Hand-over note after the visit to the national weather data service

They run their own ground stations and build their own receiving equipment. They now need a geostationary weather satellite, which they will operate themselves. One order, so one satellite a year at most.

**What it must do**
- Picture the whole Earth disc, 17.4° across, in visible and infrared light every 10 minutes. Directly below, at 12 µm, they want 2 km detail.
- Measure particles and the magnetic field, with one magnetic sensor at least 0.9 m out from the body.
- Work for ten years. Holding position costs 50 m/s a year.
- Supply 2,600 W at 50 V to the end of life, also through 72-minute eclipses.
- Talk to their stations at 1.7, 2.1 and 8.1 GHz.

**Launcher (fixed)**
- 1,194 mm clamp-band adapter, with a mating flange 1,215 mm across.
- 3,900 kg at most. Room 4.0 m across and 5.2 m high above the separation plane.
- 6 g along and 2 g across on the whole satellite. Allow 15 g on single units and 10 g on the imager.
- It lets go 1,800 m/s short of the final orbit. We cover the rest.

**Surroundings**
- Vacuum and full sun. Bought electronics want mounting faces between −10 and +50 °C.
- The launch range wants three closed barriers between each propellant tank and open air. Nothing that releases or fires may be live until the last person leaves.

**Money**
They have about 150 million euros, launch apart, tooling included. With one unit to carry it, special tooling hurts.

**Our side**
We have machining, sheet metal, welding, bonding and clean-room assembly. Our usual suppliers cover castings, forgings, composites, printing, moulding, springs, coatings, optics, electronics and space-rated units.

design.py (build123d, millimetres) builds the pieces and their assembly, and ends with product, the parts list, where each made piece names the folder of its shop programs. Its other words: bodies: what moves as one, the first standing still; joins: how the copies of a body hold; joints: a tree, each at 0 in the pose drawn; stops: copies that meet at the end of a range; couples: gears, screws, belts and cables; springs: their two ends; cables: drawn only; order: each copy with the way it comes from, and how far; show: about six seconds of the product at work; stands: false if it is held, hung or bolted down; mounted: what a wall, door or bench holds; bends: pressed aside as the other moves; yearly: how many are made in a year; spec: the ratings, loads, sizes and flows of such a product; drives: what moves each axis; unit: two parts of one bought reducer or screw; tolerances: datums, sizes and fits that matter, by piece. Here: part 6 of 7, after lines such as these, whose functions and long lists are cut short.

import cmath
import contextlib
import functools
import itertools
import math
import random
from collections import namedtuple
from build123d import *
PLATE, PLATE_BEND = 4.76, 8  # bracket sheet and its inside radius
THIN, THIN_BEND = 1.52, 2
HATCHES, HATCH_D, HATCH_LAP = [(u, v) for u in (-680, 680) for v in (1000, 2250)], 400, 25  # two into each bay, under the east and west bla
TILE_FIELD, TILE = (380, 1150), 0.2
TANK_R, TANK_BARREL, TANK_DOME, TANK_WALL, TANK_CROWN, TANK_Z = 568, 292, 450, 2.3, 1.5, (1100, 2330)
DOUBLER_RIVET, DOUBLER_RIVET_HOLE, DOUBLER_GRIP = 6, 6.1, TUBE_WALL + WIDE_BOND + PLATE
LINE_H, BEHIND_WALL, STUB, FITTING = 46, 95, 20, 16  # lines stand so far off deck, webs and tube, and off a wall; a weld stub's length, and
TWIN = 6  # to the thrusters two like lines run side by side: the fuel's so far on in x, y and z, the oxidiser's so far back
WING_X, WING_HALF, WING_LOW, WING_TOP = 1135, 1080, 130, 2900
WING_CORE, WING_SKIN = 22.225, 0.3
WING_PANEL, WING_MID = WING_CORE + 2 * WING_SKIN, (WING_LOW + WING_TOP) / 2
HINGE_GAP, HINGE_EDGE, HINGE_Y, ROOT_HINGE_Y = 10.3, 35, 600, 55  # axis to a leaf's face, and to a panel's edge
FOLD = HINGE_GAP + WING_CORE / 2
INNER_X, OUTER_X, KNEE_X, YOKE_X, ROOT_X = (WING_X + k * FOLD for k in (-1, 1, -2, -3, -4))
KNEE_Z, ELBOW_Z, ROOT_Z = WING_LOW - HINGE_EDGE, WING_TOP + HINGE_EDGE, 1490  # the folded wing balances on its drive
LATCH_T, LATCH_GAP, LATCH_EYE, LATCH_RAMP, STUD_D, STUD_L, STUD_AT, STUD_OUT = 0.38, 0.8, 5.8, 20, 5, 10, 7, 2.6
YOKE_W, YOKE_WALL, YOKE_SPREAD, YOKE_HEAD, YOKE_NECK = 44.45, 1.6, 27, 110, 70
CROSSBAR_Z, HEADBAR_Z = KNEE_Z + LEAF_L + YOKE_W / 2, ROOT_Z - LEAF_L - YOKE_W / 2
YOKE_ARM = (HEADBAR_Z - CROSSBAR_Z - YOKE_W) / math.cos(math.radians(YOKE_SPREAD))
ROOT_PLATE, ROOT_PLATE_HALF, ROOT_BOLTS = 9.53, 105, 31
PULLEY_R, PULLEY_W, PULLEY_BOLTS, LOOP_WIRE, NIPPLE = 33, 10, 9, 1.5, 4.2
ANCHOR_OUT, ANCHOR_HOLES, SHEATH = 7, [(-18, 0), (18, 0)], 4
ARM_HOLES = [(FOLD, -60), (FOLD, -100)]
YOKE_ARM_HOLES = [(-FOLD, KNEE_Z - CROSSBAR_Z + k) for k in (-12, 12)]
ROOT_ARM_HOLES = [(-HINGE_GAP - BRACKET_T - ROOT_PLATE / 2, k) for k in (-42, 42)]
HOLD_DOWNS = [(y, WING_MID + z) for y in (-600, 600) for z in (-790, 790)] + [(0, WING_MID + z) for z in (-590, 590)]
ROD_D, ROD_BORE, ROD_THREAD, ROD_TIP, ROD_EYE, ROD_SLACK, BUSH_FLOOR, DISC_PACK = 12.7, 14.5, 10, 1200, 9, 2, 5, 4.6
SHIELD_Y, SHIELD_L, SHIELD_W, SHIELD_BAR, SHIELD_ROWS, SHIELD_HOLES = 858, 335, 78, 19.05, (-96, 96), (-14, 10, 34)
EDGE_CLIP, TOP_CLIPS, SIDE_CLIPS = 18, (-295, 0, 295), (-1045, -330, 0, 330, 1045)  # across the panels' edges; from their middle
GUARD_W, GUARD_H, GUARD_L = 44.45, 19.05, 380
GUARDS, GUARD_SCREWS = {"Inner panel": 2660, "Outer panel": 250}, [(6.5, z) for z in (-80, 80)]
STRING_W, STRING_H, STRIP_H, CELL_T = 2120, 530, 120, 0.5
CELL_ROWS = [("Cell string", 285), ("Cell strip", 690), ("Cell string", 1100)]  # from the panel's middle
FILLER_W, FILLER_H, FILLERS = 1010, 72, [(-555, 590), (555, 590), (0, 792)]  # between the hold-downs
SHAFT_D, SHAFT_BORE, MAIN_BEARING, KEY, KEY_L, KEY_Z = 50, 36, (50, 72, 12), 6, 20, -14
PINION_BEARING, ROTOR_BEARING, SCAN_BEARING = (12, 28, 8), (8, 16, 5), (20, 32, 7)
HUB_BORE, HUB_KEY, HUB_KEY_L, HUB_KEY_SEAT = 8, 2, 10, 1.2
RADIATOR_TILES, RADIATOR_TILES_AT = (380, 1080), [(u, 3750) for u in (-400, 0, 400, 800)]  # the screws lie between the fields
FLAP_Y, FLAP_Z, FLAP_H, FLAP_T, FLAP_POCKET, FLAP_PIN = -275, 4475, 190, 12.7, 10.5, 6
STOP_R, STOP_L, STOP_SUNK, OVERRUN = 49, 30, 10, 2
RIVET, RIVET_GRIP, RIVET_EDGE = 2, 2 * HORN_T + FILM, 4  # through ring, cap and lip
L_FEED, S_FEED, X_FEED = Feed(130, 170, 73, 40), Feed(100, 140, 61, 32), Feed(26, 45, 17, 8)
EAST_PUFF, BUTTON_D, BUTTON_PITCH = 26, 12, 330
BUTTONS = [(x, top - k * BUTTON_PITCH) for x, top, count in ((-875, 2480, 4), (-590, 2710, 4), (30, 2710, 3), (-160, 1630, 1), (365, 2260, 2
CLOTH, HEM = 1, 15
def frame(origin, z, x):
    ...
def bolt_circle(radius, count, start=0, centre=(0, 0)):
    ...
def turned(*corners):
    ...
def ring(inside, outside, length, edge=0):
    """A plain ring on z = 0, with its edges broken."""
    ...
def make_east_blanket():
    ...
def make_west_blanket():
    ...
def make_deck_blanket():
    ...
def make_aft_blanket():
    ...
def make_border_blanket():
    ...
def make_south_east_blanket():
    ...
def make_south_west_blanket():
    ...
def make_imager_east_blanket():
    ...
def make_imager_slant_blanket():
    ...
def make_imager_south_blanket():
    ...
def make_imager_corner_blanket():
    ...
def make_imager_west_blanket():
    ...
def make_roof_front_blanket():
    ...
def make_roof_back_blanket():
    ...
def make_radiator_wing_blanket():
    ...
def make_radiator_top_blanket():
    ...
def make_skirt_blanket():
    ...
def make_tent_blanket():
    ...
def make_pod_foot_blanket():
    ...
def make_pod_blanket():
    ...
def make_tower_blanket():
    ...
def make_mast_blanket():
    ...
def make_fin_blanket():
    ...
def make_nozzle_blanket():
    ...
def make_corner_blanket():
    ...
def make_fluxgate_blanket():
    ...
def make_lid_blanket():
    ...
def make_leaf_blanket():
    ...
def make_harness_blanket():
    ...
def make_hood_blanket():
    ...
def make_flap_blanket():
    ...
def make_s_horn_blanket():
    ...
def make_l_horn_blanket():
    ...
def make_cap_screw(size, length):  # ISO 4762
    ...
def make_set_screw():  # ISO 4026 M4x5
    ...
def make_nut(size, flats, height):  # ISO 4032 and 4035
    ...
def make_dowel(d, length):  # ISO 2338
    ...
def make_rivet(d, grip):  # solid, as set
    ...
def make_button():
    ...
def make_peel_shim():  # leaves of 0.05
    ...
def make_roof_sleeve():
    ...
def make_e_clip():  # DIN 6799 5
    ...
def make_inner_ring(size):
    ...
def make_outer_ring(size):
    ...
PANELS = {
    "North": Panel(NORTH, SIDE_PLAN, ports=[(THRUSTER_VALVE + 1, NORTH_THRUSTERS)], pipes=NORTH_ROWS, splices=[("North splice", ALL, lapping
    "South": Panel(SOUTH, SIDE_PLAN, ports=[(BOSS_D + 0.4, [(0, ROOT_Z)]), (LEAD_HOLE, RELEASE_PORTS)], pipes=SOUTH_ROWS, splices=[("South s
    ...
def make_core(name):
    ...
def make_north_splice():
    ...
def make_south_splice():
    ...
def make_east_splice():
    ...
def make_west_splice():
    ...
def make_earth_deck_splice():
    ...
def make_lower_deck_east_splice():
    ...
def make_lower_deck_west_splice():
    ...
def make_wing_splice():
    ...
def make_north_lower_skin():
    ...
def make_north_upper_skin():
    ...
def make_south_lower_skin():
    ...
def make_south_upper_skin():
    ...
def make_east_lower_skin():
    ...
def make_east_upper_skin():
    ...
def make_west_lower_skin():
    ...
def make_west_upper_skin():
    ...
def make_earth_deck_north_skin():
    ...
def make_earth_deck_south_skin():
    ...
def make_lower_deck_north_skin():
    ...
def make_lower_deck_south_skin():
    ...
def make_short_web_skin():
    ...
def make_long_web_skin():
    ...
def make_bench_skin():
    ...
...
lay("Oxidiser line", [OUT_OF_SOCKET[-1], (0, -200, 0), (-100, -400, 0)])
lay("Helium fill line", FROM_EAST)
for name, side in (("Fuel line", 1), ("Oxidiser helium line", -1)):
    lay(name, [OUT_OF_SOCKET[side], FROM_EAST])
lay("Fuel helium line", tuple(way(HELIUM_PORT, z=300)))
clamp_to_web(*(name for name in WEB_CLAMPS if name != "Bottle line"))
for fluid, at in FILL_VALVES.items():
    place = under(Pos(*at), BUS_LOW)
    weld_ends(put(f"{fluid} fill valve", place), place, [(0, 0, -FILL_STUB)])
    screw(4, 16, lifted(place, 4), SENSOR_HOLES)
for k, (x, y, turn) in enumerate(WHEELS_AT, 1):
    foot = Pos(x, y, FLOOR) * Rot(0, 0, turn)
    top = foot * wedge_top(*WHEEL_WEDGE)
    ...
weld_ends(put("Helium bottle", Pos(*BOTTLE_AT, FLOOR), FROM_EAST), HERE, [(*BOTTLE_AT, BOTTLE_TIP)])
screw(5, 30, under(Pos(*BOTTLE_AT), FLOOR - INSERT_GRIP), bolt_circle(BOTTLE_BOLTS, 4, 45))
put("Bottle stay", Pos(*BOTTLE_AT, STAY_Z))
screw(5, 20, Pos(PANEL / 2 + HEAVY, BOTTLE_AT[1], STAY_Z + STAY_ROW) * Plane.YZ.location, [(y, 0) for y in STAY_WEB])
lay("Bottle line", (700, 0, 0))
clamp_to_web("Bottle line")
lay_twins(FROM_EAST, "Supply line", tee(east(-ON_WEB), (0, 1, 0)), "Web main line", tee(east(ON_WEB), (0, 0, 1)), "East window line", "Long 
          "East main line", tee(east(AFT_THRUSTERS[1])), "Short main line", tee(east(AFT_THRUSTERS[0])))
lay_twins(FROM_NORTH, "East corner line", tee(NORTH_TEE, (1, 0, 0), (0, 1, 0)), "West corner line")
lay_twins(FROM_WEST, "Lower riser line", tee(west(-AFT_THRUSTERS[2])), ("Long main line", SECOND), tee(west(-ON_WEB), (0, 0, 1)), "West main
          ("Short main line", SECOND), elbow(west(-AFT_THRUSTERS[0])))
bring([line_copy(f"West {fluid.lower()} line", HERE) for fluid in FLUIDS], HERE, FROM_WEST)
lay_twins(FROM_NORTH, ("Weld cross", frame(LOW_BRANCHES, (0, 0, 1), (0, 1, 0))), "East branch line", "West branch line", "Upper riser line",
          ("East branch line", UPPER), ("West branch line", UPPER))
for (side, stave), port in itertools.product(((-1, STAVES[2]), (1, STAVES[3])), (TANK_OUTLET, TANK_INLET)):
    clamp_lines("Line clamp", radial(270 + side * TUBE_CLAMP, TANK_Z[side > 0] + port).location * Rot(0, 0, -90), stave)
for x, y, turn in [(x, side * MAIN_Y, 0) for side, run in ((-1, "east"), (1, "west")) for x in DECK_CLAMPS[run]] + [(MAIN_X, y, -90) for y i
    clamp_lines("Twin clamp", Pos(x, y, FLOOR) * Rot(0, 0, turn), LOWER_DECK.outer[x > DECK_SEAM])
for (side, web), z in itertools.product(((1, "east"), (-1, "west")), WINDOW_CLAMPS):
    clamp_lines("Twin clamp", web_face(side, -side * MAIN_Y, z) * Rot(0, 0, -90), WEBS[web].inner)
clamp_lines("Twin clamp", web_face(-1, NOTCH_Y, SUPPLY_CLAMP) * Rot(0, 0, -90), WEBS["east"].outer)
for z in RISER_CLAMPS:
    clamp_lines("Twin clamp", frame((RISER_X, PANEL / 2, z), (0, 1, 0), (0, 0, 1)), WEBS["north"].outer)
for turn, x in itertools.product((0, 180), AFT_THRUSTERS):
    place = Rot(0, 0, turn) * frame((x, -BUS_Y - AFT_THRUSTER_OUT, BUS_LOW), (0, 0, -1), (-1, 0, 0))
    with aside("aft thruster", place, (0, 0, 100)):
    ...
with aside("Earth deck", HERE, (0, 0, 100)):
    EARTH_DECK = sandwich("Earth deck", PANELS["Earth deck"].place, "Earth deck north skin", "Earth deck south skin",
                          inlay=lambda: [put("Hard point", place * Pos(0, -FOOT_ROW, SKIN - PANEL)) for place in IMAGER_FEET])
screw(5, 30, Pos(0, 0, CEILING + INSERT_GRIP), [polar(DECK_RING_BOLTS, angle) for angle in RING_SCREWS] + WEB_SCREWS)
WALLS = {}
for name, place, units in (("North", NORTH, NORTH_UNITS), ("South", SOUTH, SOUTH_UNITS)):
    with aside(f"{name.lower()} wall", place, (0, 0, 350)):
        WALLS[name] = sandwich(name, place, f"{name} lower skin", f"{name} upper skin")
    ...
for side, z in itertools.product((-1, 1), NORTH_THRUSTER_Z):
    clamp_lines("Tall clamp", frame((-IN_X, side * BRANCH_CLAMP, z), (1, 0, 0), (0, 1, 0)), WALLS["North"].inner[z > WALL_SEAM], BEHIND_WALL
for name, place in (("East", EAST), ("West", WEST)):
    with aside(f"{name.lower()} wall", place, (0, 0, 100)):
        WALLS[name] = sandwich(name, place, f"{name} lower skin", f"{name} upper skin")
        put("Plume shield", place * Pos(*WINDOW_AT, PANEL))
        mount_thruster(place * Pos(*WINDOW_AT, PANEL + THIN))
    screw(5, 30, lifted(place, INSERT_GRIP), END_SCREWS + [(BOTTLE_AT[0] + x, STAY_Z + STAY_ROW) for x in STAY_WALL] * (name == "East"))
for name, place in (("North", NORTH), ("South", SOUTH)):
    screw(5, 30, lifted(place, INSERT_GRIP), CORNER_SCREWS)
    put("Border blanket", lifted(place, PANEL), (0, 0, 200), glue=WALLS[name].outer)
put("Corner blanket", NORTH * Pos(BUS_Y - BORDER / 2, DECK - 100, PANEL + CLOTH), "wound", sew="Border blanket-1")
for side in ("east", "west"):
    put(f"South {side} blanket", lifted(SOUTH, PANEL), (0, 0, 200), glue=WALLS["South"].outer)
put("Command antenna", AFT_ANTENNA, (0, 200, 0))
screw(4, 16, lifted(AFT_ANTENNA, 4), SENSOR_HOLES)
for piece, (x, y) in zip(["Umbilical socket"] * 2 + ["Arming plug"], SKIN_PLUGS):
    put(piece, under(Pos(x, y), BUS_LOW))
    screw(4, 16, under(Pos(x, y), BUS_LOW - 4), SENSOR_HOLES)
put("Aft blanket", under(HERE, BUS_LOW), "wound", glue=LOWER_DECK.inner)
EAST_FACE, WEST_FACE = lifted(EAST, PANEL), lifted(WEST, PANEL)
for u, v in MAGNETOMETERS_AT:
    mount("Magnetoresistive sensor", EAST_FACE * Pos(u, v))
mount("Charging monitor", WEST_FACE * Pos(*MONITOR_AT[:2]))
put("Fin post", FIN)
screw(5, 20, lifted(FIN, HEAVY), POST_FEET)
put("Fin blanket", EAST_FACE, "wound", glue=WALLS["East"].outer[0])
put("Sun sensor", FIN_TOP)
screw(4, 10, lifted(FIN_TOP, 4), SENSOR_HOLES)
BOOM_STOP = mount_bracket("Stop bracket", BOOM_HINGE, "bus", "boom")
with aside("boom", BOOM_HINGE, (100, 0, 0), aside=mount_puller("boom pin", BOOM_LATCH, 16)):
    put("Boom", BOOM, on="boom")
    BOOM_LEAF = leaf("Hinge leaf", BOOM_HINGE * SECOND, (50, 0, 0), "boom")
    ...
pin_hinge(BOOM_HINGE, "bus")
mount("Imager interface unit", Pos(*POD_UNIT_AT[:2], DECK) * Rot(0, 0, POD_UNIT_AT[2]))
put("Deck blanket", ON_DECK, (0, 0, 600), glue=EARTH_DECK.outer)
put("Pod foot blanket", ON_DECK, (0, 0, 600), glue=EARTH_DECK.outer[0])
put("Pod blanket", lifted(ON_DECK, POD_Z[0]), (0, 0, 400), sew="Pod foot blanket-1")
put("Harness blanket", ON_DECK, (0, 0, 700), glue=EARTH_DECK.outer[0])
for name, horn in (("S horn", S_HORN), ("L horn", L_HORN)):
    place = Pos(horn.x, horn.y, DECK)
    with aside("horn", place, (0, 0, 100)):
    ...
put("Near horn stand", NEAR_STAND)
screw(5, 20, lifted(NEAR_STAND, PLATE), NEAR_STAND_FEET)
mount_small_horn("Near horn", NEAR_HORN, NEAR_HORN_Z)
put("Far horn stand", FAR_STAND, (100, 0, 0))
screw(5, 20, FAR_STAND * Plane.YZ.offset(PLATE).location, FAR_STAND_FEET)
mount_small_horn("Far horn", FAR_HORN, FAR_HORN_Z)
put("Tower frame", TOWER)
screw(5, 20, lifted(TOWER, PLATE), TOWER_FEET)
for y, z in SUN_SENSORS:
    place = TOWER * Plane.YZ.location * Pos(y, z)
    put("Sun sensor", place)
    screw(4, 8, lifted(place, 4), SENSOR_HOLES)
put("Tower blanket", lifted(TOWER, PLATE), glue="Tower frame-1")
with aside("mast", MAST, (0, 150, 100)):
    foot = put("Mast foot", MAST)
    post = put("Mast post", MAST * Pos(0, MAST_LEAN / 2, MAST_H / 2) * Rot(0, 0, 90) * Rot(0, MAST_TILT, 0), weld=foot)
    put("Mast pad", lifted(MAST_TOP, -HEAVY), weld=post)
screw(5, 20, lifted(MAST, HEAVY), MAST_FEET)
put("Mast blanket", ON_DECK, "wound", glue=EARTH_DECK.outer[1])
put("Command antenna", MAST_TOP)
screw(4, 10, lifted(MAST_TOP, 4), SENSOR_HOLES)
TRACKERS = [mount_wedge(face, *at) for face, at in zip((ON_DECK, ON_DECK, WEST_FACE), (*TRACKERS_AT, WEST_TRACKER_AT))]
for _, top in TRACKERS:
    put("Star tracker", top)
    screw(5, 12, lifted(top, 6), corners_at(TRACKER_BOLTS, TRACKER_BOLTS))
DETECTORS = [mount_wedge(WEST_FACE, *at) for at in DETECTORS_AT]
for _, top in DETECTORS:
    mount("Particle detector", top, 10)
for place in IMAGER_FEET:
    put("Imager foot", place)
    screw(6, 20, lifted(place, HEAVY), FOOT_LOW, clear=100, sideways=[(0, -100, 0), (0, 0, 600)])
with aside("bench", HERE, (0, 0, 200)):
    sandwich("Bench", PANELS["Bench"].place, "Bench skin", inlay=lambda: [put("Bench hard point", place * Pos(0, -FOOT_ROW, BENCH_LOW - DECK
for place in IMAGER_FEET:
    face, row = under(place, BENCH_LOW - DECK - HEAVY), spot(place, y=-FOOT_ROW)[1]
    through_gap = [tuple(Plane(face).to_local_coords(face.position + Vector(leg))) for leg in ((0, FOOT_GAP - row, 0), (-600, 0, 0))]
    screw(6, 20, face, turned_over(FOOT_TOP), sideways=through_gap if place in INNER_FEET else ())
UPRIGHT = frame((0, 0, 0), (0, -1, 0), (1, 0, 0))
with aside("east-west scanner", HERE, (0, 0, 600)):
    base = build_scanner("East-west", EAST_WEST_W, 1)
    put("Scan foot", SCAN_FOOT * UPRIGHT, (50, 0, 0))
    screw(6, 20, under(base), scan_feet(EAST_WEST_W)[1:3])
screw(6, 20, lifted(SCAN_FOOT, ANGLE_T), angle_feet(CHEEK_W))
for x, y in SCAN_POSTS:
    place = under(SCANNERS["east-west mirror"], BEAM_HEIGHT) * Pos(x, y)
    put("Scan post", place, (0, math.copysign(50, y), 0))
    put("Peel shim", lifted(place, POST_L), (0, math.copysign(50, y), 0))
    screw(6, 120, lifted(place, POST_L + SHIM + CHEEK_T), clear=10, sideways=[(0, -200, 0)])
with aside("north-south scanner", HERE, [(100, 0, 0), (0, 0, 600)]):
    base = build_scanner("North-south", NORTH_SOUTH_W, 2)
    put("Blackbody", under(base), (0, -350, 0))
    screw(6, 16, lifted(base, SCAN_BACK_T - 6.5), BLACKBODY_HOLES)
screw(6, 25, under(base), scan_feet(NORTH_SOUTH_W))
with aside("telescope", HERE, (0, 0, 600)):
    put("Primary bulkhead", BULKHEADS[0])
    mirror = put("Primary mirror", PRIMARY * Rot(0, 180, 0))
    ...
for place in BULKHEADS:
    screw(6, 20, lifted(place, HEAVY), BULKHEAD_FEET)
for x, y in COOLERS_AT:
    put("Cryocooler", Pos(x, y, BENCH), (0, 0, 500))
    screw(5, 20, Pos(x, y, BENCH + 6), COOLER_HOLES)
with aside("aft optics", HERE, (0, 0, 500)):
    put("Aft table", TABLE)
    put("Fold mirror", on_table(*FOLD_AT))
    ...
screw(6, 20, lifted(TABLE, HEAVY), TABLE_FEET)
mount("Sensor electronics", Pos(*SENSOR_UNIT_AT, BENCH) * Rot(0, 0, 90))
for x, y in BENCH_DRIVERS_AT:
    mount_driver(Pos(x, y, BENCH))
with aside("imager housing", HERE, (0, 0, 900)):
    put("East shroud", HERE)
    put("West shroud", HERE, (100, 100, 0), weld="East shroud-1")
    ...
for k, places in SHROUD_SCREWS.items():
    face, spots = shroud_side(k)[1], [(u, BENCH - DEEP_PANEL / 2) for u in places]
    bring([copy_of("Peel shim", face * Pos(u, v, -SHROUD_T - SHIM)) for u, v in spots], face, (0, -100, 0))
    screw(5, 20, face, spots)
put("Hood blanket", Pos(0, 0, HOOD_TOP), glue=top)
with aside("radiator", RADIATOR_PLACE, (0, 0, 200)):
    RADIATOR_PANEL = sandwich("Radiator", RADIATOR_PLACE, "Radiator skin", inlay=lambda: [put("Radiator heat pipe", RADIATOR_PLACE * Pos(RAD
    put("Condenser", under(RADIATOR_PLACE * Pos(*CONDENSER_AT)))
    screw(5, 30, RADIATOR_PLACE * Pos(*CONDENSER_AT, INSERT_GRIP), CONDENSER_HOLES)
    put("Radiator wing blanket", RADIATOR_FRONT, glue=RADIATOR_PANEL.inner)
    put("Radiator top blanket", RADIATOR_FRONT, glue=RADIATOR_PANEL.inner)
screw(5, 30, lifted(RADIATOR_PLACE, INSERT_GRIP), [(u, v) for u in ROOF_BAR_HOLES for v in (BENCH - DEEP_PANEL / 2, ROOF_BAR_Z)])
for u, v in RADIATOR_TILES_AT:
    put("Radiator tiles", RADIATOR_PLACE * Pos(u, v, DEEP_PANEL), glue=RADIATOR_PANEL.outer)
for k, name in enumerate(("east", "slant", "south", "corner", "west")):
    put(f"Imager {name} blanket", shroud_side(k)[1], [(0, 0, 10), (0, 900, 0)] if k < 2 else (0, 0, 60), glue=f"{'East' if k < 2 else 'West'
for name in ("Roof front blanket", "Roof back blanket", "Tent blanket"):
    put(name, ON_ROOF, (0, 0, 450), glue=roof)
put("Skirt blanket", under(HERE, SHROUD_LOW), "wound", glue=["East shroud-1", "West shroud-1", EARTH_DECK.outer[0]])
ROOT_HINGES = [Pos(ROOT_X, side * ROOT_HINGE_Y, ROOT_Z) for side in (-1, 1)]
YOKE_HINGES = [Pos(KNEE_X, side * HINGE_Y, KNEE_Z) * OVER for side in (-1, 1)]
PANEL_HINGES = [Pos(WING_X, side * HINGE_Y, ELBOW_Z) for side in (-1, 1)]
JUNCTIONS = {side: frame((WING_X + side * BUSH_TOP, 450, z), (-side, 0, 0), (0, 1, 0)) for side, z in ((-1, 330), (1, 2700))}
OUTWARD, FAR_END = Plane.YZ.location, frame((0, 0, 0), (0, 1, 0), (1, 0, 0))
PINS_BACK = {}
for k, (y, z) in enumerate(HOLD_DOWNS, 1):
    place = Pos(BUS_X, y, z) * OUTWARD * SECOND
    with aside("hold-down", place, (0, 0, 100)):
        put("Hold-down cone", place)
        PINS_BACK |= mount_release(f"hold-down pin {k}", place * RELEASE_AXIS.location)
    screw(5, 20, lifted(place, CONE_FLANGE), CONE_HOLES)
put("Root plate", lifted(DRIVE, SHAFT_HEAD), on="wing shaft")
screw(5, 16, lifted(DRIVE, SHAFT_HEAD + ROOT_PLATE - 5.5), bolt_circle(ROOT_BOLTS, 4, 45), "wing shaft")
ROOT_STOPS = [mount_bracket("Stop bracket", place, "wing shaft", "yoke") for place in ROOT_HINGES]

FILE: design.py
with aside("yoke", HERE, (300, 0, 0)):
    bars = [put("Yoke crossbar", frame((YOKE_X, 0, CROSSBAR_Z), (0, 1, 0), (0, 0, 1)), on="yoke")]
    reach = YOKE_NECK + YOKE_ARM * math.sin(math.radians(YOKE_SPREAD)) / 2
    arms = [put("Yoke arm", Pos(YOKE_X, side * reach, (CROSSBAR_Z + HEADBAR_Z) / 2) * Rot(0, 0, -90 * side) * Rot(0, YOKE_SPREAD, 0), (0, 100, 0), "yoke", weld=bars[0]) for side in (-1, 1)]
    bars.append(put("Yoke headbar", frame((YOKE_X, 0, HEADBAR_Z), (0, 1, 0), (0, 0, 1)), (0, 100, 0), "yoke", weld=arms))
    ANCHORS = [Pos(YOKE_X, end + ANCHOR_OUT, z + YOKE_W / 2) for end, z in ((WING_HALF, CROSSBAR_Z), (YOKE_HEAD, HEADBAR_Z))]
    for place, bar in zip(ANCHORS, bars):
        put("Sheath anchor", place, (0, 0, 50), "yoke", weld=bar)
    put("Yoke plug", frame((YOKE_X, -WING_HALF, CROSSBAR_Z), (0, -1, 0), (0, 0, 1)), (0, 0, 40), "yoke", glue=bars[0])
    YOKE_LEAVES = [leaf("Hinge leaf", place, (0, 0, 50), "yoke") for place in YOKE_HINGES]
    ROOT_LEAVES = [leaf("Hinge leaf", place * SECOND, (0, 0, 50), "yoke") for place in ROOT_HINGES]
    for x, move in ((YOKE_X + WING_CORE / 2, 50), (YOKE_X - WING_CORE / 2 - THIN, -50)):
        put("Head gusset", Pos(x, 0, HEADBAR_Z) * OUTWARD, (0, 0, move), "yoke", glue=[bars[1], *arms, *ROOT_LEAVES])
        for k, side in enumerate((-1, 1)):
            put("Foot gusset", Pos(x, side * HINGE_Y, CROSSBAR_Z) * OUTWARD, (0, 0, move), "yoke", glue=[bars[0], arms[k], YOKE_LEAVES[k]])
    for face, (x, y) in itertools.product((under(ANCHORS[1]), lifted(ANCHORS[0], PLATE)), ANCHOR_HOLES):
        put("Sheath adjuster", face * Pos(x, y), (0, 0, 12), "yoke")
for place, end in zip(ROOT_HINGES, (-1, 1)):
    pin_hinge(place, "wing shaft", end)


def build_wing_panel(name, sunward, leaves):
    """sunward is the side of x that carries the cells; the bushes' flanges lie on the other."""
    body, x = name.lower(), WING_X + sunward * FOLD
    names = []

    def lay_leaves():
        names.extend(leaf("Hinge leaf", place, (50 * way(place, 1)[0], 0, 0), body) for place in leaves)

    faces = sandwich(name, PANELS[name].place, "Wing lower skin", "Wing upper skin", on=body, inlay=lay_leaves)
    JOINS.extend([fitting, skins[place.position.Z > WING_MID], "glue"] for fitting, place in zip(names, leaves) for skins in (faces.inner, faces.outer))
    lit, shaded = (faces.inner, faces.outer)[::-sunward]
    for y, z in HOLD_DOWNS:
        put("Panel bush" if sunward < 0 else "Spigot bush", frame((x - sunward * WING_PANEL / 2, y, z), (-sunward, 0, 0), (0, 1, 0)), (0, 0, 40), body, glue=[faces.core, shaded[z > WING_MID]])
    for side, (piece, y, z) in itertools.product((-1, 1), [(piece, 0, z) for piece, z in CELL_ROWS] + [("Cell filler", *at) for at in FILLERS]):
        put(piece, frame((x + sunward * WING_PANEL / 2, y, WING_MID + side * z), (sunward, 0, 0), (0, 1, 0)), on=body, glue=lit[side > 0])
    guard = Pos(x + sunward * GUARD_SCREWS[0][0], -WING_HALF - GUARD_H / 2, GUARDS[name]) * Rot(0, 90 + 90 * sunward, 0)
    put("Loop guard", guard, (0, -50, 0), body)
    screw(4, 12, lifted(guard * UPRIGHT, YOKE_WALL - GUARD_H / 2), GUARD_SCREWS, body, clear=GUARD_H)
    bring([copy_of("Edge clip", Pos(x, y, WING_TOP), body, clamp=shaded[1]) for y in TOP_CLIPS], HERE, (0, 0, 20))
    bring([copy_of("Edge clip", Pos(x, -WING_HALF, WING_MID + z) * UPRIGHT, body, clamp=shaded[z > 0]) for z in SIDE_CLIPS if abs(WING_MID + z - GUARDS[name]) > GUARD_L / 2], HERE, (0, -20, 0))
    put("Junction box", JUNCTIONS[sunward], on=body, glue=shaded[sunward > 0])
    return faces.core, names


for place in YOKE_HINGES:
    wind_spring(place, "yoke", "inner panel")
with aside("inner panel", HERE, (300, 0, 0)):
    INNER_CORE, INNER_LEAVES = build_wing_panel("Inner panel", -1, [place * SECOND for place in YOKE_HINGES] + PANEL_HINGES)
for place in PANEL_HINGES:
    wind_spring(place, "inner panel", "outer panel")
with aside("outer panel", HERE, (300, 0, 0), aside=PINS_BACK):
    _, OUTER_LEAVES = build_wing_panel("Outer panel", 1, [place * SECOND for place in PANEL_HINGES])
    for y, z in HOLD_DOWNS:
        for piece, x, move in (("Tie rod", ROD_FOOT, -80), ("Disc spring pack", WING_FACE, 40), ("Rod nut", WING_FACE + DISC_PACK, 40), ("Rod cap", WING_FACE + DISC_PACK + ROD_NUT, 40)):
            put(piece, Pos(x, y, z) * OUTWARD, (0, 0, move), "outer panel")
for places, body in ((YOKE_HINGES, "yoke"), (PANEL_HINGES, "inner panel")):
    for place in places:
        pin_hinge(place, body)
for side in (-1, 1):
    place = Pos(INNER_X, side * SHIELD_Y, WING_TOP)
    for y in SHIELD_ROWS:
        put("Shield bar", place * Pos(0, y), on="inner panel", glue=INNER_CORE)
    put("Hinge shield", lifted(place, SHIELD_BAR), on="inner panel")
    screw(4, 8, lifted(place, SHIELD_BAR + THIN), list(itertools.product(SHIELD_HOLES, SHIELD_ROWS)), "inner panel")


def mount_pulley(arm, place, face, holes, length, piece, on):
    """face is the arm's outer side."""
    bring([copy_of(arm, place, on)], face, (0, 0, 40))
    screw(4, length, face, holes, on)
    name = put(piece, face, (0, 0, 30), on)
    screw(4, 16, lifted(face, PULLEY_W), bolt_circle(PULLEY_BOLTS, 2), on)
    return name


ELBOW_NEAR, KNEE_NEAR = Pos(WING_X, -WING_HALF, ELBOW_Z) * UPRIGHT, Pos(KNEE_X, -WING_HALF - PLATE, KNEE_Z) * FAR_END
KNEE_FAR, ROOT_FAR = Pos(KNEE_X, WING_HALF, KNEE_Z) * FAR_END, Pos(ROOT_X, ROOT_PLATE_HALF, ROOT_Z) * FAR_END
mount_pulley("Root pulley arm", ROOT_FAR, lifted(ROOT_FAR, PLATE), ROOT_ARM_HOLES, 12, "Large pulley", "wing shaft")
mount_pulley("Panel pulley arm", KNEE_FAR, lifted(KNEE_FAR, PLATE), ARM_HOLES, 20, "Small pulley", "inner panel")
mount_pulley("Yoke pulley arm", KNEE_NEAR, under(KNEE_NEAR), turned_over(YOKE_ARM_HOLES), 12, "Large pulley", "yoke")
mount_pulley("Panel pulley arm", ELBOW_NEAR, lifted(ELBOW_NEAR, PLATE), ARM_HOLES, 20, "Large pulley", "outer panel")
DAMPER = Pos(WING_X, WING_HALF, ELBOW_Z) * UPRIGHT
bring([copy_of("Damper case", DAMPER, "inner panel"), copy_of("Damper rotor", DAMPER, "outer panel")], DAMPER, (0, 0, -50))
screw(4, 20, under(DAMPER, -PLATE), turned_over(ARM_HOLES), "outer panel")
screw(4, 30, under(DAMPER, -PLATE - 10), [(-x, -y) for x, y in ARM_HOLES], "inner panel")

# ---- the lines and plugs in the bays are joined through the hatches, which are shut last
for face, (u, v) in itertools.product((EAST_FACE, WEST_FACE), HATCHES):
    put("Hatch cover", face * Pos(u, v), (0, 0, 20))
    screw(4, 12, face * Pos(u, v, THIN), HATCH_SCREWS)
for name, face in (("East", EAST_FACE), ("West", WEST_FACE)):
    put(f"{name} blanket", face, "wound", glue=WALLS[name].outer)
bring([copy_of("Blanket button", EAST_FACE * Pos(u, v, EAST_PUFF + CLOTH), sew="East blanket-1") for u, v in BUTTONS], EAST_FACE, (0, 0, 100))

# ---- fuelling
for piece, z in zip(("Oxidiser", "Fuel"), TANK_Z):
    put(piece, Pos(0, 0, z), "poured")


def copies(piece, shape):
    return [place * shape for place in PLACES[piece]]


if __name__ == "__main__":
    assembly = Compound(children=[
        *copies("Launcher ring", make_launcher_ring()),  # Launcher ring
        *copies("Stave", make_stave()),  # Stave
        *copies("Hand hole doubler", make_hand_hole_doubler()),  # Hand hole doubler
        *copies("Doubler rivet", make_rivet(DOUBLER_RIVET, DOUBLER_GRIP)),  # Doubler rivet
        *copies("Web channel", make_web_channel()),  # Web channel
        *copies("Lower deck north skin", make_lower_deck_north_skin()),  # Lower deck north skin
        *copies("Lower deck south skin", make_lower_deck_south_skin()),  # Lower deck south skin

        *copies("Lower deck core", make_core("Lower deck")),  # Lower deck core
        *copies("Lower deck east splice", make_lower_deck_east_splice()),  # Lower deck east splice
        *copies("Lower deck west splice", make_lower_deck_west_splice()),  # Lower deck west splice
        *copies("Deck ring", make_deck_ring()),  # Deck ring
        *copies("Screw M5x30", make_cap_screw(5, 30)),  # Screw M5x30
        *copies("Engine ring", make_engine_ring()),  # Engine ring
        *copies("Engine plate", make_engine_plate()),  # Engine plate
        *copies("Heat shield", make_heat_shield()),  # Heat shield
        *copies("Engine washer", make_engine_washer()),  # Engine washer
        *copies("Main engine", make_engine()),  # Main engine
        *copies("Screw M6x16", make_cap_screw(6, 16)),  # Screw M6x16
        *copies("Screw M6x20", make_cap_screw(6, 20)),  # Screw M6x20
        *copies("Tank ring", make_tank_ring()),  # Tank ring
        *copies("Tank", make_tank()),  # Tank
        *copies("Band shim", make_band_shim()),  # Band shim
        *copies("Oxidiser pipe", make_oxidiser_pipe()),  # Oxidiser pipe
        *copies("Fuel pipe", make_fuel_pipe()),  # Fuel pipe
        *copies("Engine pipe", make_engine_pipe()),  # Engine pipe
        *copies("Isolation valve", make_isolation_valve()),  # Isolation valve
        *copies("Pipe clamp", make_pipe_clamp()),  # Pipe clamp
        *copies("Tube sleeve", make_tube_sleeve()),  # Tube sleeve
        *copies("Short web skin", make_short_web_skin()),  # Short web skin
        *copies("Short web core", make_core("Short web")),  # Short web core
        *copies("Long web skin", make_long_web_skin()),  # Long web skin
        *copies("Long web core", make_core("Long web")),  # Long web core
        *copies("Wheel bracket", make_wheel_bracket()),  # Wheel bracket
        *copies("Screw M5x20", make_cap_screw(5, 20)),  # Screw M5x20
        *copies("Reaction wheel case", make_wheel_case()),  # Reaction wheel case
        *copies("Reaction wheel rotor", make_wheel_rotor()),  # Reaction wheel rotor
        *copies("Screw M5x12", make_cap_screw(5, 12)),  # Screw M5x12
        *copies("Helium bottle", make_helium_bottle()),  # Helium bottle
        *copies("Bottle stay", make_bottle_stay()),  # Bottle stay
        *copies("Helium fill line", make_helium_fill_line()),  # Helium fill line
        *copies("Bottle line", make_bottle_line()),  # Bottle line
        *copies("Oxidiser helium line", make_oxidiser_helium_line()),  # Oxidiser helium line
        *copies("Fuel helium line", make_fuel_helium_line()),  # Fuel helium line
        *copies("Oxidiser line", make_oxidiser_line()),  # Oxidiser line
        *copies("Fuel line", make_fuel_line()),  # Fuel line
        *copies("Fill line", make_fill_line()),  # Fill line
        *copies("Supply line", make_supply_line()),  # Supply line
        *copies("Web main line", make_web_main_line()),  # Web main line
        *copies("Long main line", make_long_main_line()),  # Long main line
        *copies("East main line", make_east_main_line()),  # East main line
        *copies("Short main line", make_short_main_line()),  # Short main line
        *copies("East corner line", make_east_corner_line()),  # East corner line
        *copies("West corner line", make_west_corner_line()),  # West corner line
        *copies("West main line", make_west_main_line()),  # West main line
        *copies("East window line", make_east_window_line()),  # East window line
        *copies("West oxidiser line", make_west_oxidiser_line()),  # West oxidiser line
        *copies("West fuel line", make_west_fuel_line()),  # West fuel line
        *copies("Lower riser line", make_lower_riser_line()),  # Lower riser line
        *copies("Upper riser line", make_upper_riser_line()),  # Upper riser line
        *copies("East branch line", make_east_branch_line()),  # East branch line
        *copies("West branch line", make_west_branch_line()),  # West branch line
        *copies("Aft line", make_aft_line()),  # Aft line
        *copies("Weld elbow", make_fitting("Weld elbow")),  # Weld elbow
        *copies("Weld tee", make_fitting("Weld tee")),  # Weld tee
        *copies("Weld cross", make_fitting("Weld cross")),  # Weld cross
        *copies("Line clamp", make_line_clamp(LINE_H)),  # Line clamp
        *copies("Twin clamp", make_line_clamp(LINE_H, TWIN)),  # Twin clamp
        *copies("Tall clamp", make_line_clamp(BEHIND_WALL, TWIN)),  # Tall clamp
        *copies("Earth deck north skin", make_earth_deck_north_skin()),  # Earth deck north skin
        *copies("Earth deck south skin", make_earth_deck_south_skin()),  # Earth deck south skin
        *copies("Earth deck core", make_core("Earth deck")),  # Earth deck core
        *copies("Earth deck splice", make_earth_deck_splice()),  # Earth deck splice
        *copies("Hard point", make_hard_point()),  # Hard point
        *copies("North lower skin", make_north_lower_skin()),  # North lower skin
        *copies("North upper skin", make_north_upper_skin()),  # North upper skin
        *copies("Heat pipe", make_heat_pipe()),  # Heat pipe
        *copies("North core", make_core("North")),  # North core
        *copies("North splice", make_north_splice()),  # North splice
        *copies("Mirror tiles", make_tile_field(*TILE_FIELD)),  # Mirror tiles
        *copies("Wall heater", make_wall_heater()),  # Wall heater
        *copies("Transponder", make_unit("Transponder")),  # Transponder
        *copies("Screw M5x16", make_cap_screw(5, 16)),  # Screw M5x16
        *copies("Actuator unit", make_unit("Actuator unit")),  # Actuator unit
        *copies("Computer", make_unit("Computer")),  # Computer
        *copies("Pressure panel", make_unit("Pressure panel")),  # Pressure panel
        *copies("Power distributor", make_unit("Power distributor")),  # Power distributor
        *copies("Imager electronics", make_unit("Imager electronics")),  # Imager electronics
        *copies("Space weather unit", make_unit("Space weather unit")),  # Space weather unit
        *copies("Data radio", make_unit("Data radio")),  # Data radio
        *copies("Cooler electronics", make_unit("Cooler electronics")),  # Cooler electronics
        *copies("Propellant panel", make_unit("Propellant panel")),  # Propellant panel
        *copies("Amplifier", make_unit("Amplifier")),  # Amplifier
        *copies("Antenna coupler", make_unit("Antenna coupler")),  # Antenna coupler
        *copies("Gyro unit", make_unit("Gyro unit")),  # Gyro unit
        *copies("Thruster", make_thruster()),  # Thruster
        *copies("Screw M4x16", make_cap_screw(4, 16)),  # Screw M4x16
        *copies("South lower skin", make_south_lower_skin()),  # South lower skin
        *copies("South upper skin", make_south_upper_skin()),  # South upper skin
        *copies("South core", make_core("South")),  # South core
        *copies("South splice", make_south_splice()),  # South splice
        *copies("Battery module", make_unit("Battery module")),  # Battery module
        *copies("Power regulator", make_unit("Power regulator")),  # Power regulator
        *copies("Release unit", make_unit("Release unit")),  # Release unit
        *copies("Gear case", make_gear_case()),  # Gear case
        *copies("Main bearing outer ring", make_outer_ring(MAIN_BEARING)),  # Main bearing outer ring
        *copies("Main bearing inner ring", make_inner_ring(MAIN_BEARING)),  # Main bearing inner ring
        *copies("Bearing retainer", make_bearing_retainer()),  # Bearing retainer
        *copies("Retainer shim", make_retainer_shim()),  # Retainer shim
        *copies("Screw M3x12", make_cap_screw(3, 12)),  # Screw M3x12
        *copies("Wing shaft", make_wing_shaft()),  # Wing shaft
        *copies("Shaft spacer", make_shaft_spacer()),  # Shaft spacer
        *copies("Key", make_key(KEY, KEY_L)),  # Key
        *copies("Main gear", make_main_gear()),  # Main gear
        *copies("Lock nut", make_lock_nut()),  # Lock nut
        *copies("Case dowel", make_dowel(4, 20)),  # Case dowel
        *copies("Reducer housing", make_reducer_housing()),  # Reducer housing
        *copies("Pinion bearing outer ring", make_outer_ring(PINION_BEARING)),  # Pinion bearing outer ring
        *copies("Pinion bearing inner ring", make_inner_ring(PINION_BEARING)),  # Pinion bearing inner ring
        *copies("Gear cover", make_gear_cover()),  # Gear cover
        *copies("Pinion", make_pinion()),  # Pinion
        *copies("Flexspline", make_flexspline()),  # Flexspline
        *copies("Flexspline hub", make_flexspline_hub()),  # Flexspline hub
        *copies("Hub key", make_key(HUB_KEY, HUB_KEY_L)),  # Hub key
        *copies("Index magnet", turned((0, 0), (4, 0), (4, 3), (0, 3))),  # Index magnet
        *copies("Index sensor", make_index_sensor()),  # Index sensor
        *copies("Pinion washer", ring(3.2, 9, 0.8)),  # Pinion washer
        *copies("Circular spline", make_circular_spline()),  # Circular spline
        *copies("Motor housing", make_motor_housing()),  # Motor housing
        *copies("Stepper stator", make_stepper_stator()),  # Stepper stator
        *copies("Rotor bearing outer ring", make_outer_ring(ROTOR_BEARING)),  # Rotor bearing outer ring
        *copies("Rotor bearing inner ring", make_inner_ring(ROTOR_BEARING)),  # Rotor bearing inner ring
        *copies("Rotor shaft", make_rotor_shaft()),  # Rotor shaft
        *copies("Stepper rotor", make_stepper_rotor()),  # Stepper rotor
        *copies("Motor cap", make_motor_cap()),  # Motor cap
        *copies("Wave spring", make_wave_spring()),  # Wave spring
        *copies("Step disc", make_step_disc()),  # Step disc
        *copies("Step encoder", make_step_encoder()),  # Step encoder
        *copies("Screw M3x20", make_cap_screw(3, 20)),  # Screw M3x20
        *copies("Wave generator", make_wave_generator()),  # Wave generator
        *copies("Screw M3x50", make_cap_screw(3, 50)),  # Screw M3x50
        *copies("Screw M4x20", make_cap_screw(4, 20)),  # Screw M4x20
        *copies("Slip ring stator", make_slip_ring_stator()),  # Slip ring stator
        *copies("Slip ring rotor", make_slip_ring_rotor()),  # Slip ring rotor
        *copies("Screw M4x12", make_cap_screw(4, 12)),  # Screw M4x12
        *copies("Screw M5x60", make_cap_screw(5, 60)),  # Screw M5x60
        *copies("Driver case", make_driver_case()),  # Driver case
        *copies("Driver board", make_driver_board()),  # Driver board
        *copies("Screw M3x8", make_cap_screw(3, 8)),  # Screw M3x8
        *copies("Driver lid", make_driver_lid()),  # Driver lid
        *copies("East lower skin", make_east_lower_skin()),  # East lower skin
        *copies("East upper skin", make_east_upper_skin()),  # East upper skin
        *copies("East core", make_core("East")),  # East core
        *copies("East splice", make_east_splice()),  # East splice
        *copies("Plume shield", make_plume_shield()),  # Plume shield
        *copies("West lower skin", make_west_lower_skin()),  # West lower skin
        *copies("West upper skin", make_west_upper_skin()),  # West upper skin
        *copies("West core", make_core("West")),  # West core
        *copies("West splice", make_west_splice()),  # West splice
        *copies("Border blanket", make_border_blanket()),  # Border blanket
        *copies("Corner blanket", make_corner_blanket()),  # Corner blanket
        *copies("South east blanket", make_south_east_blanket()),  # South east blanket
        *copies("South west blanket", make_south_west_blanket()),  # South west blanket
        *copies("Outrigger", make_outrigger()),  # Outrigger
        *copies("Thruster hanger", make_thruster_hanger()),  # Thruster hanger
        *copies("Nozzle shield", make_nozzle_shield()),  # Nozzle shield
        *copies("Screw M4x8", make_cap_screw(4, 8)),  # Screw M4x8
        *copies("Nozzle blanket", make_nozzle_blanket()),  # Nozzle blanket
        *copies("Command antenna", make_command_antenna()),  # Command antenna
        *copies("Helium fill valve", make_fill_valve("Helium")),  # Helium fill valve
        *copies("Oxidiser fill valve", make_fill_valve("Oxidiser")),  # Oxidiser fill valve
        *copies("Fuel fill valve", make_fill_valve("Fuel")),  # Fuel fill valve
        *copies("Umbilical socket", make_skin_plug()),  # Umbilical socket
        *copies("Arming plug", make_skin_plug()),  # Arming plug
        *copies("Aft blanket", make_aft_blanket()),  # Aft blanket
        *copies("Particle detector", make_unit("Particle detector")),  # Particle detector
        *copies("Charging monitor", make_unit("Charging monitor")),  # Charging monitor
        *copies("Magnetoresistive sensor", make_unit("Magnetoresistive sensor")),  # Magnetoresistive sensor
        *copies("East blanket", make_east_blanket()),  # East blanket
        *copies("Blanket button", make_button()),  # Blanket button
        *copies("West blanket", make_west_blanket()),  # West blanket
        *copies("Fin post", make_fin_post()),  # Fin post
        *copies("Fin blanket", make_fin_blanket()),  # Fin blanket
        *copies("Sun sensor", make_sun_sensor()),  # Sun sensor
        *copies("Screw M4x10", make_cap_screw(4, 10)),  # Screw M4x10
        *copies("Stop bracket", make_stop_bracket()),  # Stop bracket
        *copies("Hinge bush", make_hinge_bush()),  # Hinge bush
        *copies("Latch washer", ring(4.3, 9, LATCH_GAP)),  # Latch washer
        *copies("Latch spring", make_latch_spring()),  # Latch spring
        *copies("Spring arbor", make_spring_arbor()),  # Spring arbor
        *copies("Hinge spring", make_hinge_spring()),  # Hinge spring
        *copies("Pin puller case", make_puller_case()),  # Pin puller case
        *copies("Pin puller pin", make_puller_pin()),  # Pin puller pin
        *copies("Boom", make_boom()),  # Boom
        *copies("Hinge leaf", make_hinge_leaf()),  # Hinge leaf
        *copies("Latch stud", make_latch_stud()),  # Latch stud
        *copies("Screw M5x10", make_cap_screw(5, 10)),  # Screw M5x10
        *copies("Latch tab", make_latch_tab()),  # Latch tab
        *copies("Screw M4x6", make_cap_screw(4, 6)),  # Screw M4x6
        *copies("Sensor plate", make_sensor_plate()),  # Sensor plate
        *copies("Fluxgate", make_fluxgate()),  # Fluxgate
        *copies("Fluxgate blanket", make_fluxgate_blanket()),  # Fluxgate blanket
        *copies("Hinge pin", make_hinge_pin()),  # Hinge pin
        *copies("Retaining ring", make_e_clip()),  # Retaining ring
        *copies("Imager interface unit", make_unit("Imager interface unit")),  # Imager interface unit
        *copies("Deck blanket", make_deck_blanket()),  # Deck blanket
        *copies("Pod foot blanket", make_pod_foot_blanket()),  # Pod foot blanket
        *copies("Pod blanket", make_pod_blanket()),  # Pod blanket
        *copies("Harness blanket", make_harness_blanket()),  # Harness blanket
        *copies("S horn base", make_s_horn_base()),  # S horn base
        *copies("S horn barrel", make_s_horn_barrel()),  # S horn barrel
        *copies("S horn flare", make_s_horn_flare()),  # S horn flare
        *copies("Horn feed", make_horn_feed(X_FEED)),  # Horn feed
        *copies("S horn feed", make_horn_feed(S_FEED)),  # S horn feed
        *copies("L horn feed", make_horn_feed(L_FEED)),  # L horn feed
        *copies("S horn cap", make_s_horn_cap()),  # S horn cap
        *copies("S horn ring", make_s_horn_ring()),  # S horn ring
        *copies("Rivet", make_rivet(RIVET, RIVET_GRIP)),  # Rivet
        *copies("S horn blanket", make_s_horn_blanket()),  # S horn blanket
        *copies("L horn base", make_l_horn_base()),  # L horn base
        *copies("L horn barrel", make_l_horn_barrel()),  # L horn barrel
        *copies("L horn flare", make_l_horn_flare()),  # L horn flare
        *copies("L horn cap", make_l_horn_cap()),  # L horn cap
        *copies("L horn ring", make_l_horn_ring()),  # L horn ring
        *copies("L horn blanket", make_l_horn_blanket()),  # L horn blanket
        *copies("Near horn stand", make_near_horn_stand()),  # Near horn stand
        *copies("Near horn", make_near_horn()),  # Near horn
        *copies("Near horn cap", make_near_horn_cap()),  # Near horn cap
        *copies("Near horn ring", make_near_horn_ring()),  # Near horn ring
        *copies("Far horn stand", make_far_horn_stand()),  # Far horn stand
        *copies("Far horn", make_far_horn()),  # Far horn
        *copies("Far horn cap", make_far_horn_cap()),  # Far horn cap
        *copies("Far horn ring", make_far_horn_ring()),  # Far horn ring
        *copies("Tower frame", make_tower_frame()),  # Tower frame
        *copies("Tower blanket", make_tower_blanket()),  # Tower blanket
        *copies("Mast foot", make_mast_foot()),  # Mast foot
        *copies("Mast post", make_mast_post()),  # Mast post
        *copies("Mast pad", make_mast_pad()),  # Mast pad
        *copies("Mast blanket", make_mast_blanket()),  # Mast blanket
        *copies("Tracker bracket", make_tracker_bracket()),  # Tracker bracket
        *copies("Star tracker", make_star_tracker()),  # Star tracker
        *copies("Imager foot", make_imager_foot()),  # Imager foot
        *copies("Bench skin", make_bench_skin()),  # Bench skin
        *copies("Bench core", make_core("Bench")),  # Bench core
        *copies("Bench hard point", make_bench_hard_point()),  # Bench hard point
        *copies("East-west scan mirror", make_east_west_scan_mirror()),  # East-west scan mirror
        *copies("Trunnion", make_trunnion()),  # Trunnion
        *copies("Scan cheek", make_scan_cheek()),  # Scan cheek
        *copies("Stop pin", make_dowel(STUD_D, STOP_L)),  # Stop pin
        *copies("Scan bearing outer ring", make_outer_ring(SCAN_BEARING)),  # Scan bearing outer ring
        *copies("Scan bearing inner ring", make_inner_ring(SCAN_BEARING)),  # Scan bearing inner ring
        *copies("Scan disc", make_scan_disc()),  # Scan disc
        *copies("Trunnion nut", make_nut(20, 30, 10)),  # Trunnion nut
        *copies("Scan cup", make_scan_cup()),  # Scan cup
        *copies("Scan reader", make_scan_reader()),  # Scan reader
        *copies("Scan rotor", make_scan_rotor()),  # Scan rotor
        *copies("Scan stator", make_scan_stator()),  # Scan stator
        *copies("East-west scan base", make_east_west_scan_base()),  # East-west scan base
        *copies("Scan foot", make_scan_foot()),  # Scan foot
        *copies("Scan post", make_scan_post()),  # Scan post
        *copies("Peel shim", make_peel_shim()),  # Peel shim
        *copies("Screw M6x120", make_cap_screw(6, 120)),  # Screw M6x120
        *copies("North-south scan mirror", make_north_south_scan_mirror()),  # North-south scan mirror
        *copies("North-south scan base", make_north_south_scan_base()),  # North-south scan base
        *copies("Screw M6x25", make_cap_screw(6, 25)),  # Screw M6x25
        *copies("Primary bulkhead", make_primary_bulkhead()),  # Primary bulkhead
        *copies("Primary mirror", make_primary_mirror()),  # Primary mirror
        *copies("Metering rod", make_metering_rod()),  # Metering rod
        *copies("Spider", make_spider()),  # Spider
        *copies("Secondary mirror", make_secondary_mirror()),  # Secondary mirror
        *copies("Primary baffle", make_primary_baffle()),  # Primary baffle
        *copies("Secondary hood", make_secondary_hood()),  # Secondary hood
        *copies("Focus actuator case", make_focus_case()),  # Focus actuator case
        *copies("Focus actuator rod", make_focus_rod()),  # Focus actuator rod
        *copies("Screw M6x12", make_cap_screw(6, 12)),  # Screw M6x12
        *copies("Aft table", make_aft_table()),  # Aft table
        *copies("Fold mirror", make_fold_mirror()),  # Fold mirror
        *copies("Mirror stand", make_mirror_stand()),  # Mirror stand
        *copies("Screw M6x14", make_cap_screw(6, 14)),  # Screw M6x14
        *copies("Tertiary mirror", make_tertiary_mirror()),  # Tertiary mirror
        *copies("Focal plane", make_unit("Focal plane")),  # Focal plane
        *copies("Beam splitter", make_beam_splitter()),  # Beam splitter
        *copies("Cryocooler", make_cooler()),  # Cryocooler
        *copies("Blackbody", make_blackbody()),  # Blackbody
        *copies("Sensor electronics", make_unit("Sensor electronics")),  # Sensor electronics
        *copies("East shroud", make_east_shroud()),  # East shroud
        *copies("West shroud", make_west_shroud()),  # West shroud
        *copies("Imager roof", make_imager_roof()),  # Imager roof
        *copies("Roof bar", make_roof_bar()),  # Roof bar
        *copies("Pick-off bracket", make_pick_off_bracket()),  # Pick-off bracket
        *copies("Relay bracket", make_relay_bracket()),  # Relay bracket
        *copies("Relay mirror", make_tertiary_mirror()),  # Relay mirror
        *copies("Drum", make_drum()),  # Drum
        *copies("Tie mount", make_tie_mount()),  # Tie mount
        *copies("Hinge shelf", make_hinge_shelf()),  # Hinge shelf
        *copies("Latch shelf", make_latch_shelf()),  # Latch shelf
        *copies("Lid guide", make_lid_guide()),  # Lid guide
        *copies("Hood back", make_hood_back()),  # Hood back
        *copies("Hood plinth", make_hood_plinth()),  # Hood plinth
        *copies("Hood side", make_hood_side()),  # Hood side
        *copies("Hood stiffener", make_hood_stiffener()),  # Hood stiffener
        *copies("Hood wing", make_hood_wing()),  # Hood wing
        *copies("Hood top", make_hood_top()),  # Hood top
        *copies("Duct side", make_duct_side()),  # Duct side
        *copies("Hood face", make_hood_face()),  # Hood face
        *copies("Roof sleeve", make_roof_sleeve()),  # Roof sleeve
        *copies("Flap", make_flap()),  # Flap
        *copies("Flap blanket", make_flap_blanket()),  # Flap blanket
        *copies("Flap bush", make_flap_bush()),  # Flap bush
        *copies("Flap pivot", make_dowel(FLAP_PIN, 28)),  # Flap pivot
        *copies("Flap motor", make_flap_motor()),  # Flap motor
        *copies("Flap motor shaft", make_flap_motor_shaft()),  # Flap motor shaft
        *copies("Set screw", make_set_screw()),  # Set screw
        *copies("Duct roof", make_duct_roof()),  # Duct roof
        *copies("Diffuser", make_diffuser()),  # Diffuser
        *copies("Cover bracket", make_cover_bracket()),  # Cover bracket
        *copies("Lid", make_lid()),  # Lid
        *copies("Lid rim", make_lid_rim()),  # Lid rim
        *copies("Lid rib", make_lid_rib()),  # Lid rib
        *copies("Cover leaf", make_hinge_leaf()),  # Cover leaf
        *copies("Leaf blanket", make_leaf_blanket()),  # Leaf blanket
        *copies("Lid blanket", make_lid_blanket()),  # Lid blanket
        *copies("Hood blanket", make_hood_blanket()),  # Hood blanket
        *copies("Radiator skin", make_radiator_skin()),  # Radiator skin
        *copies("Radiator core", make_core("Radiator")),  # Radiator core
        *copies("Radiator heat pipe", make_radiator_heat_pipe()),  # Radiator heat pipe
        *copies("Condenser", make_condenser()),  # Condenser
        *copies("Radiator tiles", make_tile_field(*RADIATOR_TILES)),  # Radiator tiles
        *copies("Radiator wing blanket", make_radiator_wing_blanket()),  # Radiator wing blanket
        *copies("Radiator top blanket", make_radiator_top_blanket()),  # Radiator top blanket
        *copies("Imager east blanket", make_imager_east_blanket()),  # Imager east blanket
        *copies("Imager slant blanket", make_imager_slant_blanket()),  # Imager slant blanket
        *copies("Imager south blanket", make_imager_south_blanket()),  # Imager south blanket
        *copies("Imager corner blanket", make_imager_corner_blanket()),  # Imager corner blanket
        *copies("Imager west blanket", make_imager_west_blanket()),  # Imager west blanket
        *copies("Roof front blanket", make_roof_front_blanket()),  # Roof front blanket
        *copies("Roof back blanket", make_roof_back_blanket()),  # Roof back blanket
        *copies("Tent blanket", make_tent_blanket()),  # Tent blanket
        *copies("Skirt blanket", make_skirt_blanket()),  # Skirt blanket
        *copies("Hold-down cone", make_hold_down_cone()),  # Hold-down cone
        *copies("Tie rod", make_tie_rod()),  # Tie rod
        *copies("Disc spring pack", ring(10.2, 20, DISC_PACK)),  # Disc spring pack
        *copies("Rod nut", make_nut(ROD_THREAD, 16, ROD_NUT)),  # Rod nut
        *copies("Rod cap", make_rod_cap()),  # Rod cap
        *copies("Release puller case", make_release_case()),  # Release puller case
        *copies("Release puller pin", make_release_pin()),  # Release puller pin
        *copies("Root plate", make_root_plate()),  # Root plate
        *copies("Yoke crossbar", make_yoke_crossbar()),  # Yoke crossbar
        *copies("Yoke arm", make_yoke_arm()),  # Yoke arm
        *copies("Yoke headbar", make_yoke_headbar()),  # Yoke headbar
        *copies("Sheath anchor", make_sheath_anchor()),  # Sheath anchor
        *copies("Yoke plug", make_yoke_plug()),  # Yoke plug
        *copies("Head gusset", make_head_gusset()),  # Head gusset
        *copies("Foot gusset", make_foot_gusset()),  # Foot gusset
        *copies("Sheath adjuster", make_sheath_adjuster()),  # Sheath adjuster
        *copies("Wing lower skin", make_wing_lower_skin()),  # Wing lower skin
        *copies("Wing upper skin", make_wing_upper_skin()),  # Wing upper skin
        *copies("Wing splice", make_wing_splice()),  # Wing splice
        *copies("Inner panel core", make_core("Inner panel")),  # Inner panel core
        *copies("Panel bush", make_panel_bush()),  # Panel bush
        *copies("Cell string", make_cell_string(STRING_W, STRING_H, 13, 4)),  # Cell string
        *copies("Cell strip", make_cell_string(STRING_W, STRIP_H, 13, 1)),  # Cell strip
        *copies("Cell filler", make_cell_string(FILLER_W, FILLER_H, 6, 1)),  # Cell filler
        *copies("Loop guard", make_loop_guard()),  # Loop guard
        *copies("Edge clip", make_edge_clip()),  # Edge clip
        *copies("Junction box", make_junction_box()),  # Junction box
        *copies("Outer panel core", make_core("Outer panel")),  # Outer panel core
        *copies("Spigot bush", make_spigot_bush()),  # Spigot bush
        *copies("Shield bar", make_shield_bar()),  # Shield bar
        *copies("Hinge shield", make_hinge_shield()),  # Hinge shield
        *copies("Root pulley arm", make_root_pulley_arm()),  # Root pulley arm
        *copies("Large pulley", make_large_pulley()),  # Large pulley
        *copies("Panel pulley arm", make_panel_pulley_arm()),  # Panel pulley arm
        *copies("Small pulley", make_small_pulley()),  # Small pulley
        *copies("Yoke pulley arm", make_yoke_pulley_arm()),  # Yoke pulley arm
        *copies("Damper case", make_damper_case()),  # Damper case
        *copies("Damper rotor", make_damper_rotor()),  # Damper rotor
        *copies("Screw M4x30", make_cap_screw(4, 30)),  # Screw M4x30
        *copies("Hatch cover", make_hatch_cover()),  # Hatch cover
        *copies("Oxidiser", make_propellant()),  # Oxidiser
        *copies("Fuel", make_propellant()),  # Fuel
    ])

# ================================================================ the product
ALLOY, SHEET, TITANIUM, STAINLESS = "aluminium 6061-T6", "aluminium 5052-H32", "titanium grade 2", "stainless steel 303"
BLACK, OLIVE, PALE, WHITE, PINK, YELLOW, GREY = "black paint", "#4a4528 paint", "#c9c7b4 paint", "#e8e8e4 paint", "#dccfc6 paint", "#b59a1e paint", "#857b82 plastic"


def named(*starts, ends):
    return [f"{start} {end}" for start in starts for end in ends]


MADE = [  # material, finish, pieces
    (ALLOY, "aluminium", ["Launcher ring", "Engine ring", "Tank ring", "Hand hole doubler", "Hard point", "Bench hard point", "Hatch cover", "Deck ring", "Web channel", "Short web skin", "Long web skin", "Bench skin", "Radiator skin", "North lower skin", "North upper skin",
                          *named("North", "South", "East", "West", "Earth deck", "Lower deck east", "Lower deck west", "Wing", ends=("splice",)),
                          "Gear case", "Gear cover", "Bearing retainer", "Reducer housing", "Motor housing", "Motor cap", "Root plate", "Driver case", "Driver lid",
                          "Cover leaf", "Cover bracket", "Spring arbor", "Yoke plug",
                          "Root pulley arm", "Yoke pulley arm", "Panel pulley arm", "Large pulley", "Small pulley", "Shield bar", "Panel bush", "Spigot bush",
                          *named("East-west", "North-south", ends=("scan mirror", "scan base")), "Scan cheek", "Scan post", "Scan cup", "Scan foot", "Metering rod", "Primary mirror", "Secondary mirror", "Tertiary mirror", "Relay mirror", "Fold mirror",
                          "Mirror stand", "Roof bar", "Hood stiffener", "S horn base", "L horn base", "Mast foot", "Mast post", "Mast pad"]),
    (ALLOY, "gold", named("East", "West", ends=("lower skin", "upper skin")) + named("Earth deck", "Lower deck", ends=("north skin", "south skin")) + ["Outrigger", "Hold-down cone", "Rod cap", "Hinge leaf", "Stop bracket", "Boom", "Sensor plate", "S horn ring", "L horn ring", "Far horn ring"]),
    (ALLOY, "silver", ["Near horn ring"]),
    (ALLOY, BLACK, named("South", "Wing", ends=("lower skin", "upper skin")) + ["Plume shield", "Flap", "Primary baffle", "Secondary hood", "Hood back", "Hood plinth", "Duct side", "Hinge shelf", "Latch shelf",
                   "Yoke crossbar", "Yoke headbar", "Yoke arm", "Sheath anchor", "Head gusset", "Foot gusset"]),
    (ALLOY, OLIVE, ["Hood face"]),
    (ALLOY, PINK, ["Hinge shield"]),
    (ALLOY, PALE, ["Loop guard"]),
    (SHEET, "aluminium", ["Stave", "Engine plate", "Bottle stay", "Wheel bracket", "Tracker bracket", "Primary bulkhead", "Spider", "Aft table", "East shroud", "West shroud", "Imager roof", "Lid", "Lid rib", "Lid guide", "Latch tab",
                          "Pick-off bracket", "Relay bracket", "Near horn", "Near horn stand", "Far horn stand", "Fin post", "S horn barrel", "L horn barrel"]),
    (SHEET, "gold", ["S horn flare", "L horn flare", "Far horn", "Thruster hanger"]),
    (SHEET, BLACK, ["Drum", "Tower frame", "Duct roof"]),
    (SHEET, PALE, ["Hood side", "Hood wing", "Hood top"]),
    (SHEET, YELLOW, ["Lid rim"]),
    (TITANIUM, "titanium", ["Oxidiser pipe", "Fuel pipe", "Engine pipe", *LINES, "Engine washer", "Imager foot", "Tie rod", "Wing shaft", "Shaft spacer", "Trunnion"]),

    (STAINLESS, "stainless steel", ["Hinge pin", "Latch stud", "Rotor shaft", "Flexspline hub"]),
    ("stainless steel 304", "stainless steel", ["Heat shield"]),
    ("stainless steel 304", "gold", ["Nozzle shield"]),
    ("stainless steel 420", "stainless steel", ["Main gear", "Pinion"]),
    ("stainless spring steel 301", "stainless steel", ["Hinge spring", "Latch spring"]),
    ("phosphor bronze", "phosphor bronze", ["Hinge bush", "Flap bush"]),
    ("PET", GREY, named("S horn", "L horn", "Near horn", "Far horn", ends=("cap",))),
    ("FR4", "green", ["Driver board"]),
    # blankets are layered film, and their finish is the film's own colour
    ("fabric", "gold", named("East", "West", "Deck", "Aft", "Border", "Corner", "Pod foot", "Harness", "Mast", "Fin", "Nozzle", "Fluxgate", "S horn", "L horn", ends=("blanket",))),
    ("fabric", "titanium", named("Imager east", "Imager slant", "Imager south", "Imager corner", "Imager west", "Roof front", "Roof back", "Radiator wing", "Radiator top",
                               "Skirt", "Tent", "Pod", "Lid", "Leaf", "Hood", "Flap", ends=("blanket",))),
    ("fabric", "black", named("Tower", "South east", "South west", ends=("blanket",))),
]
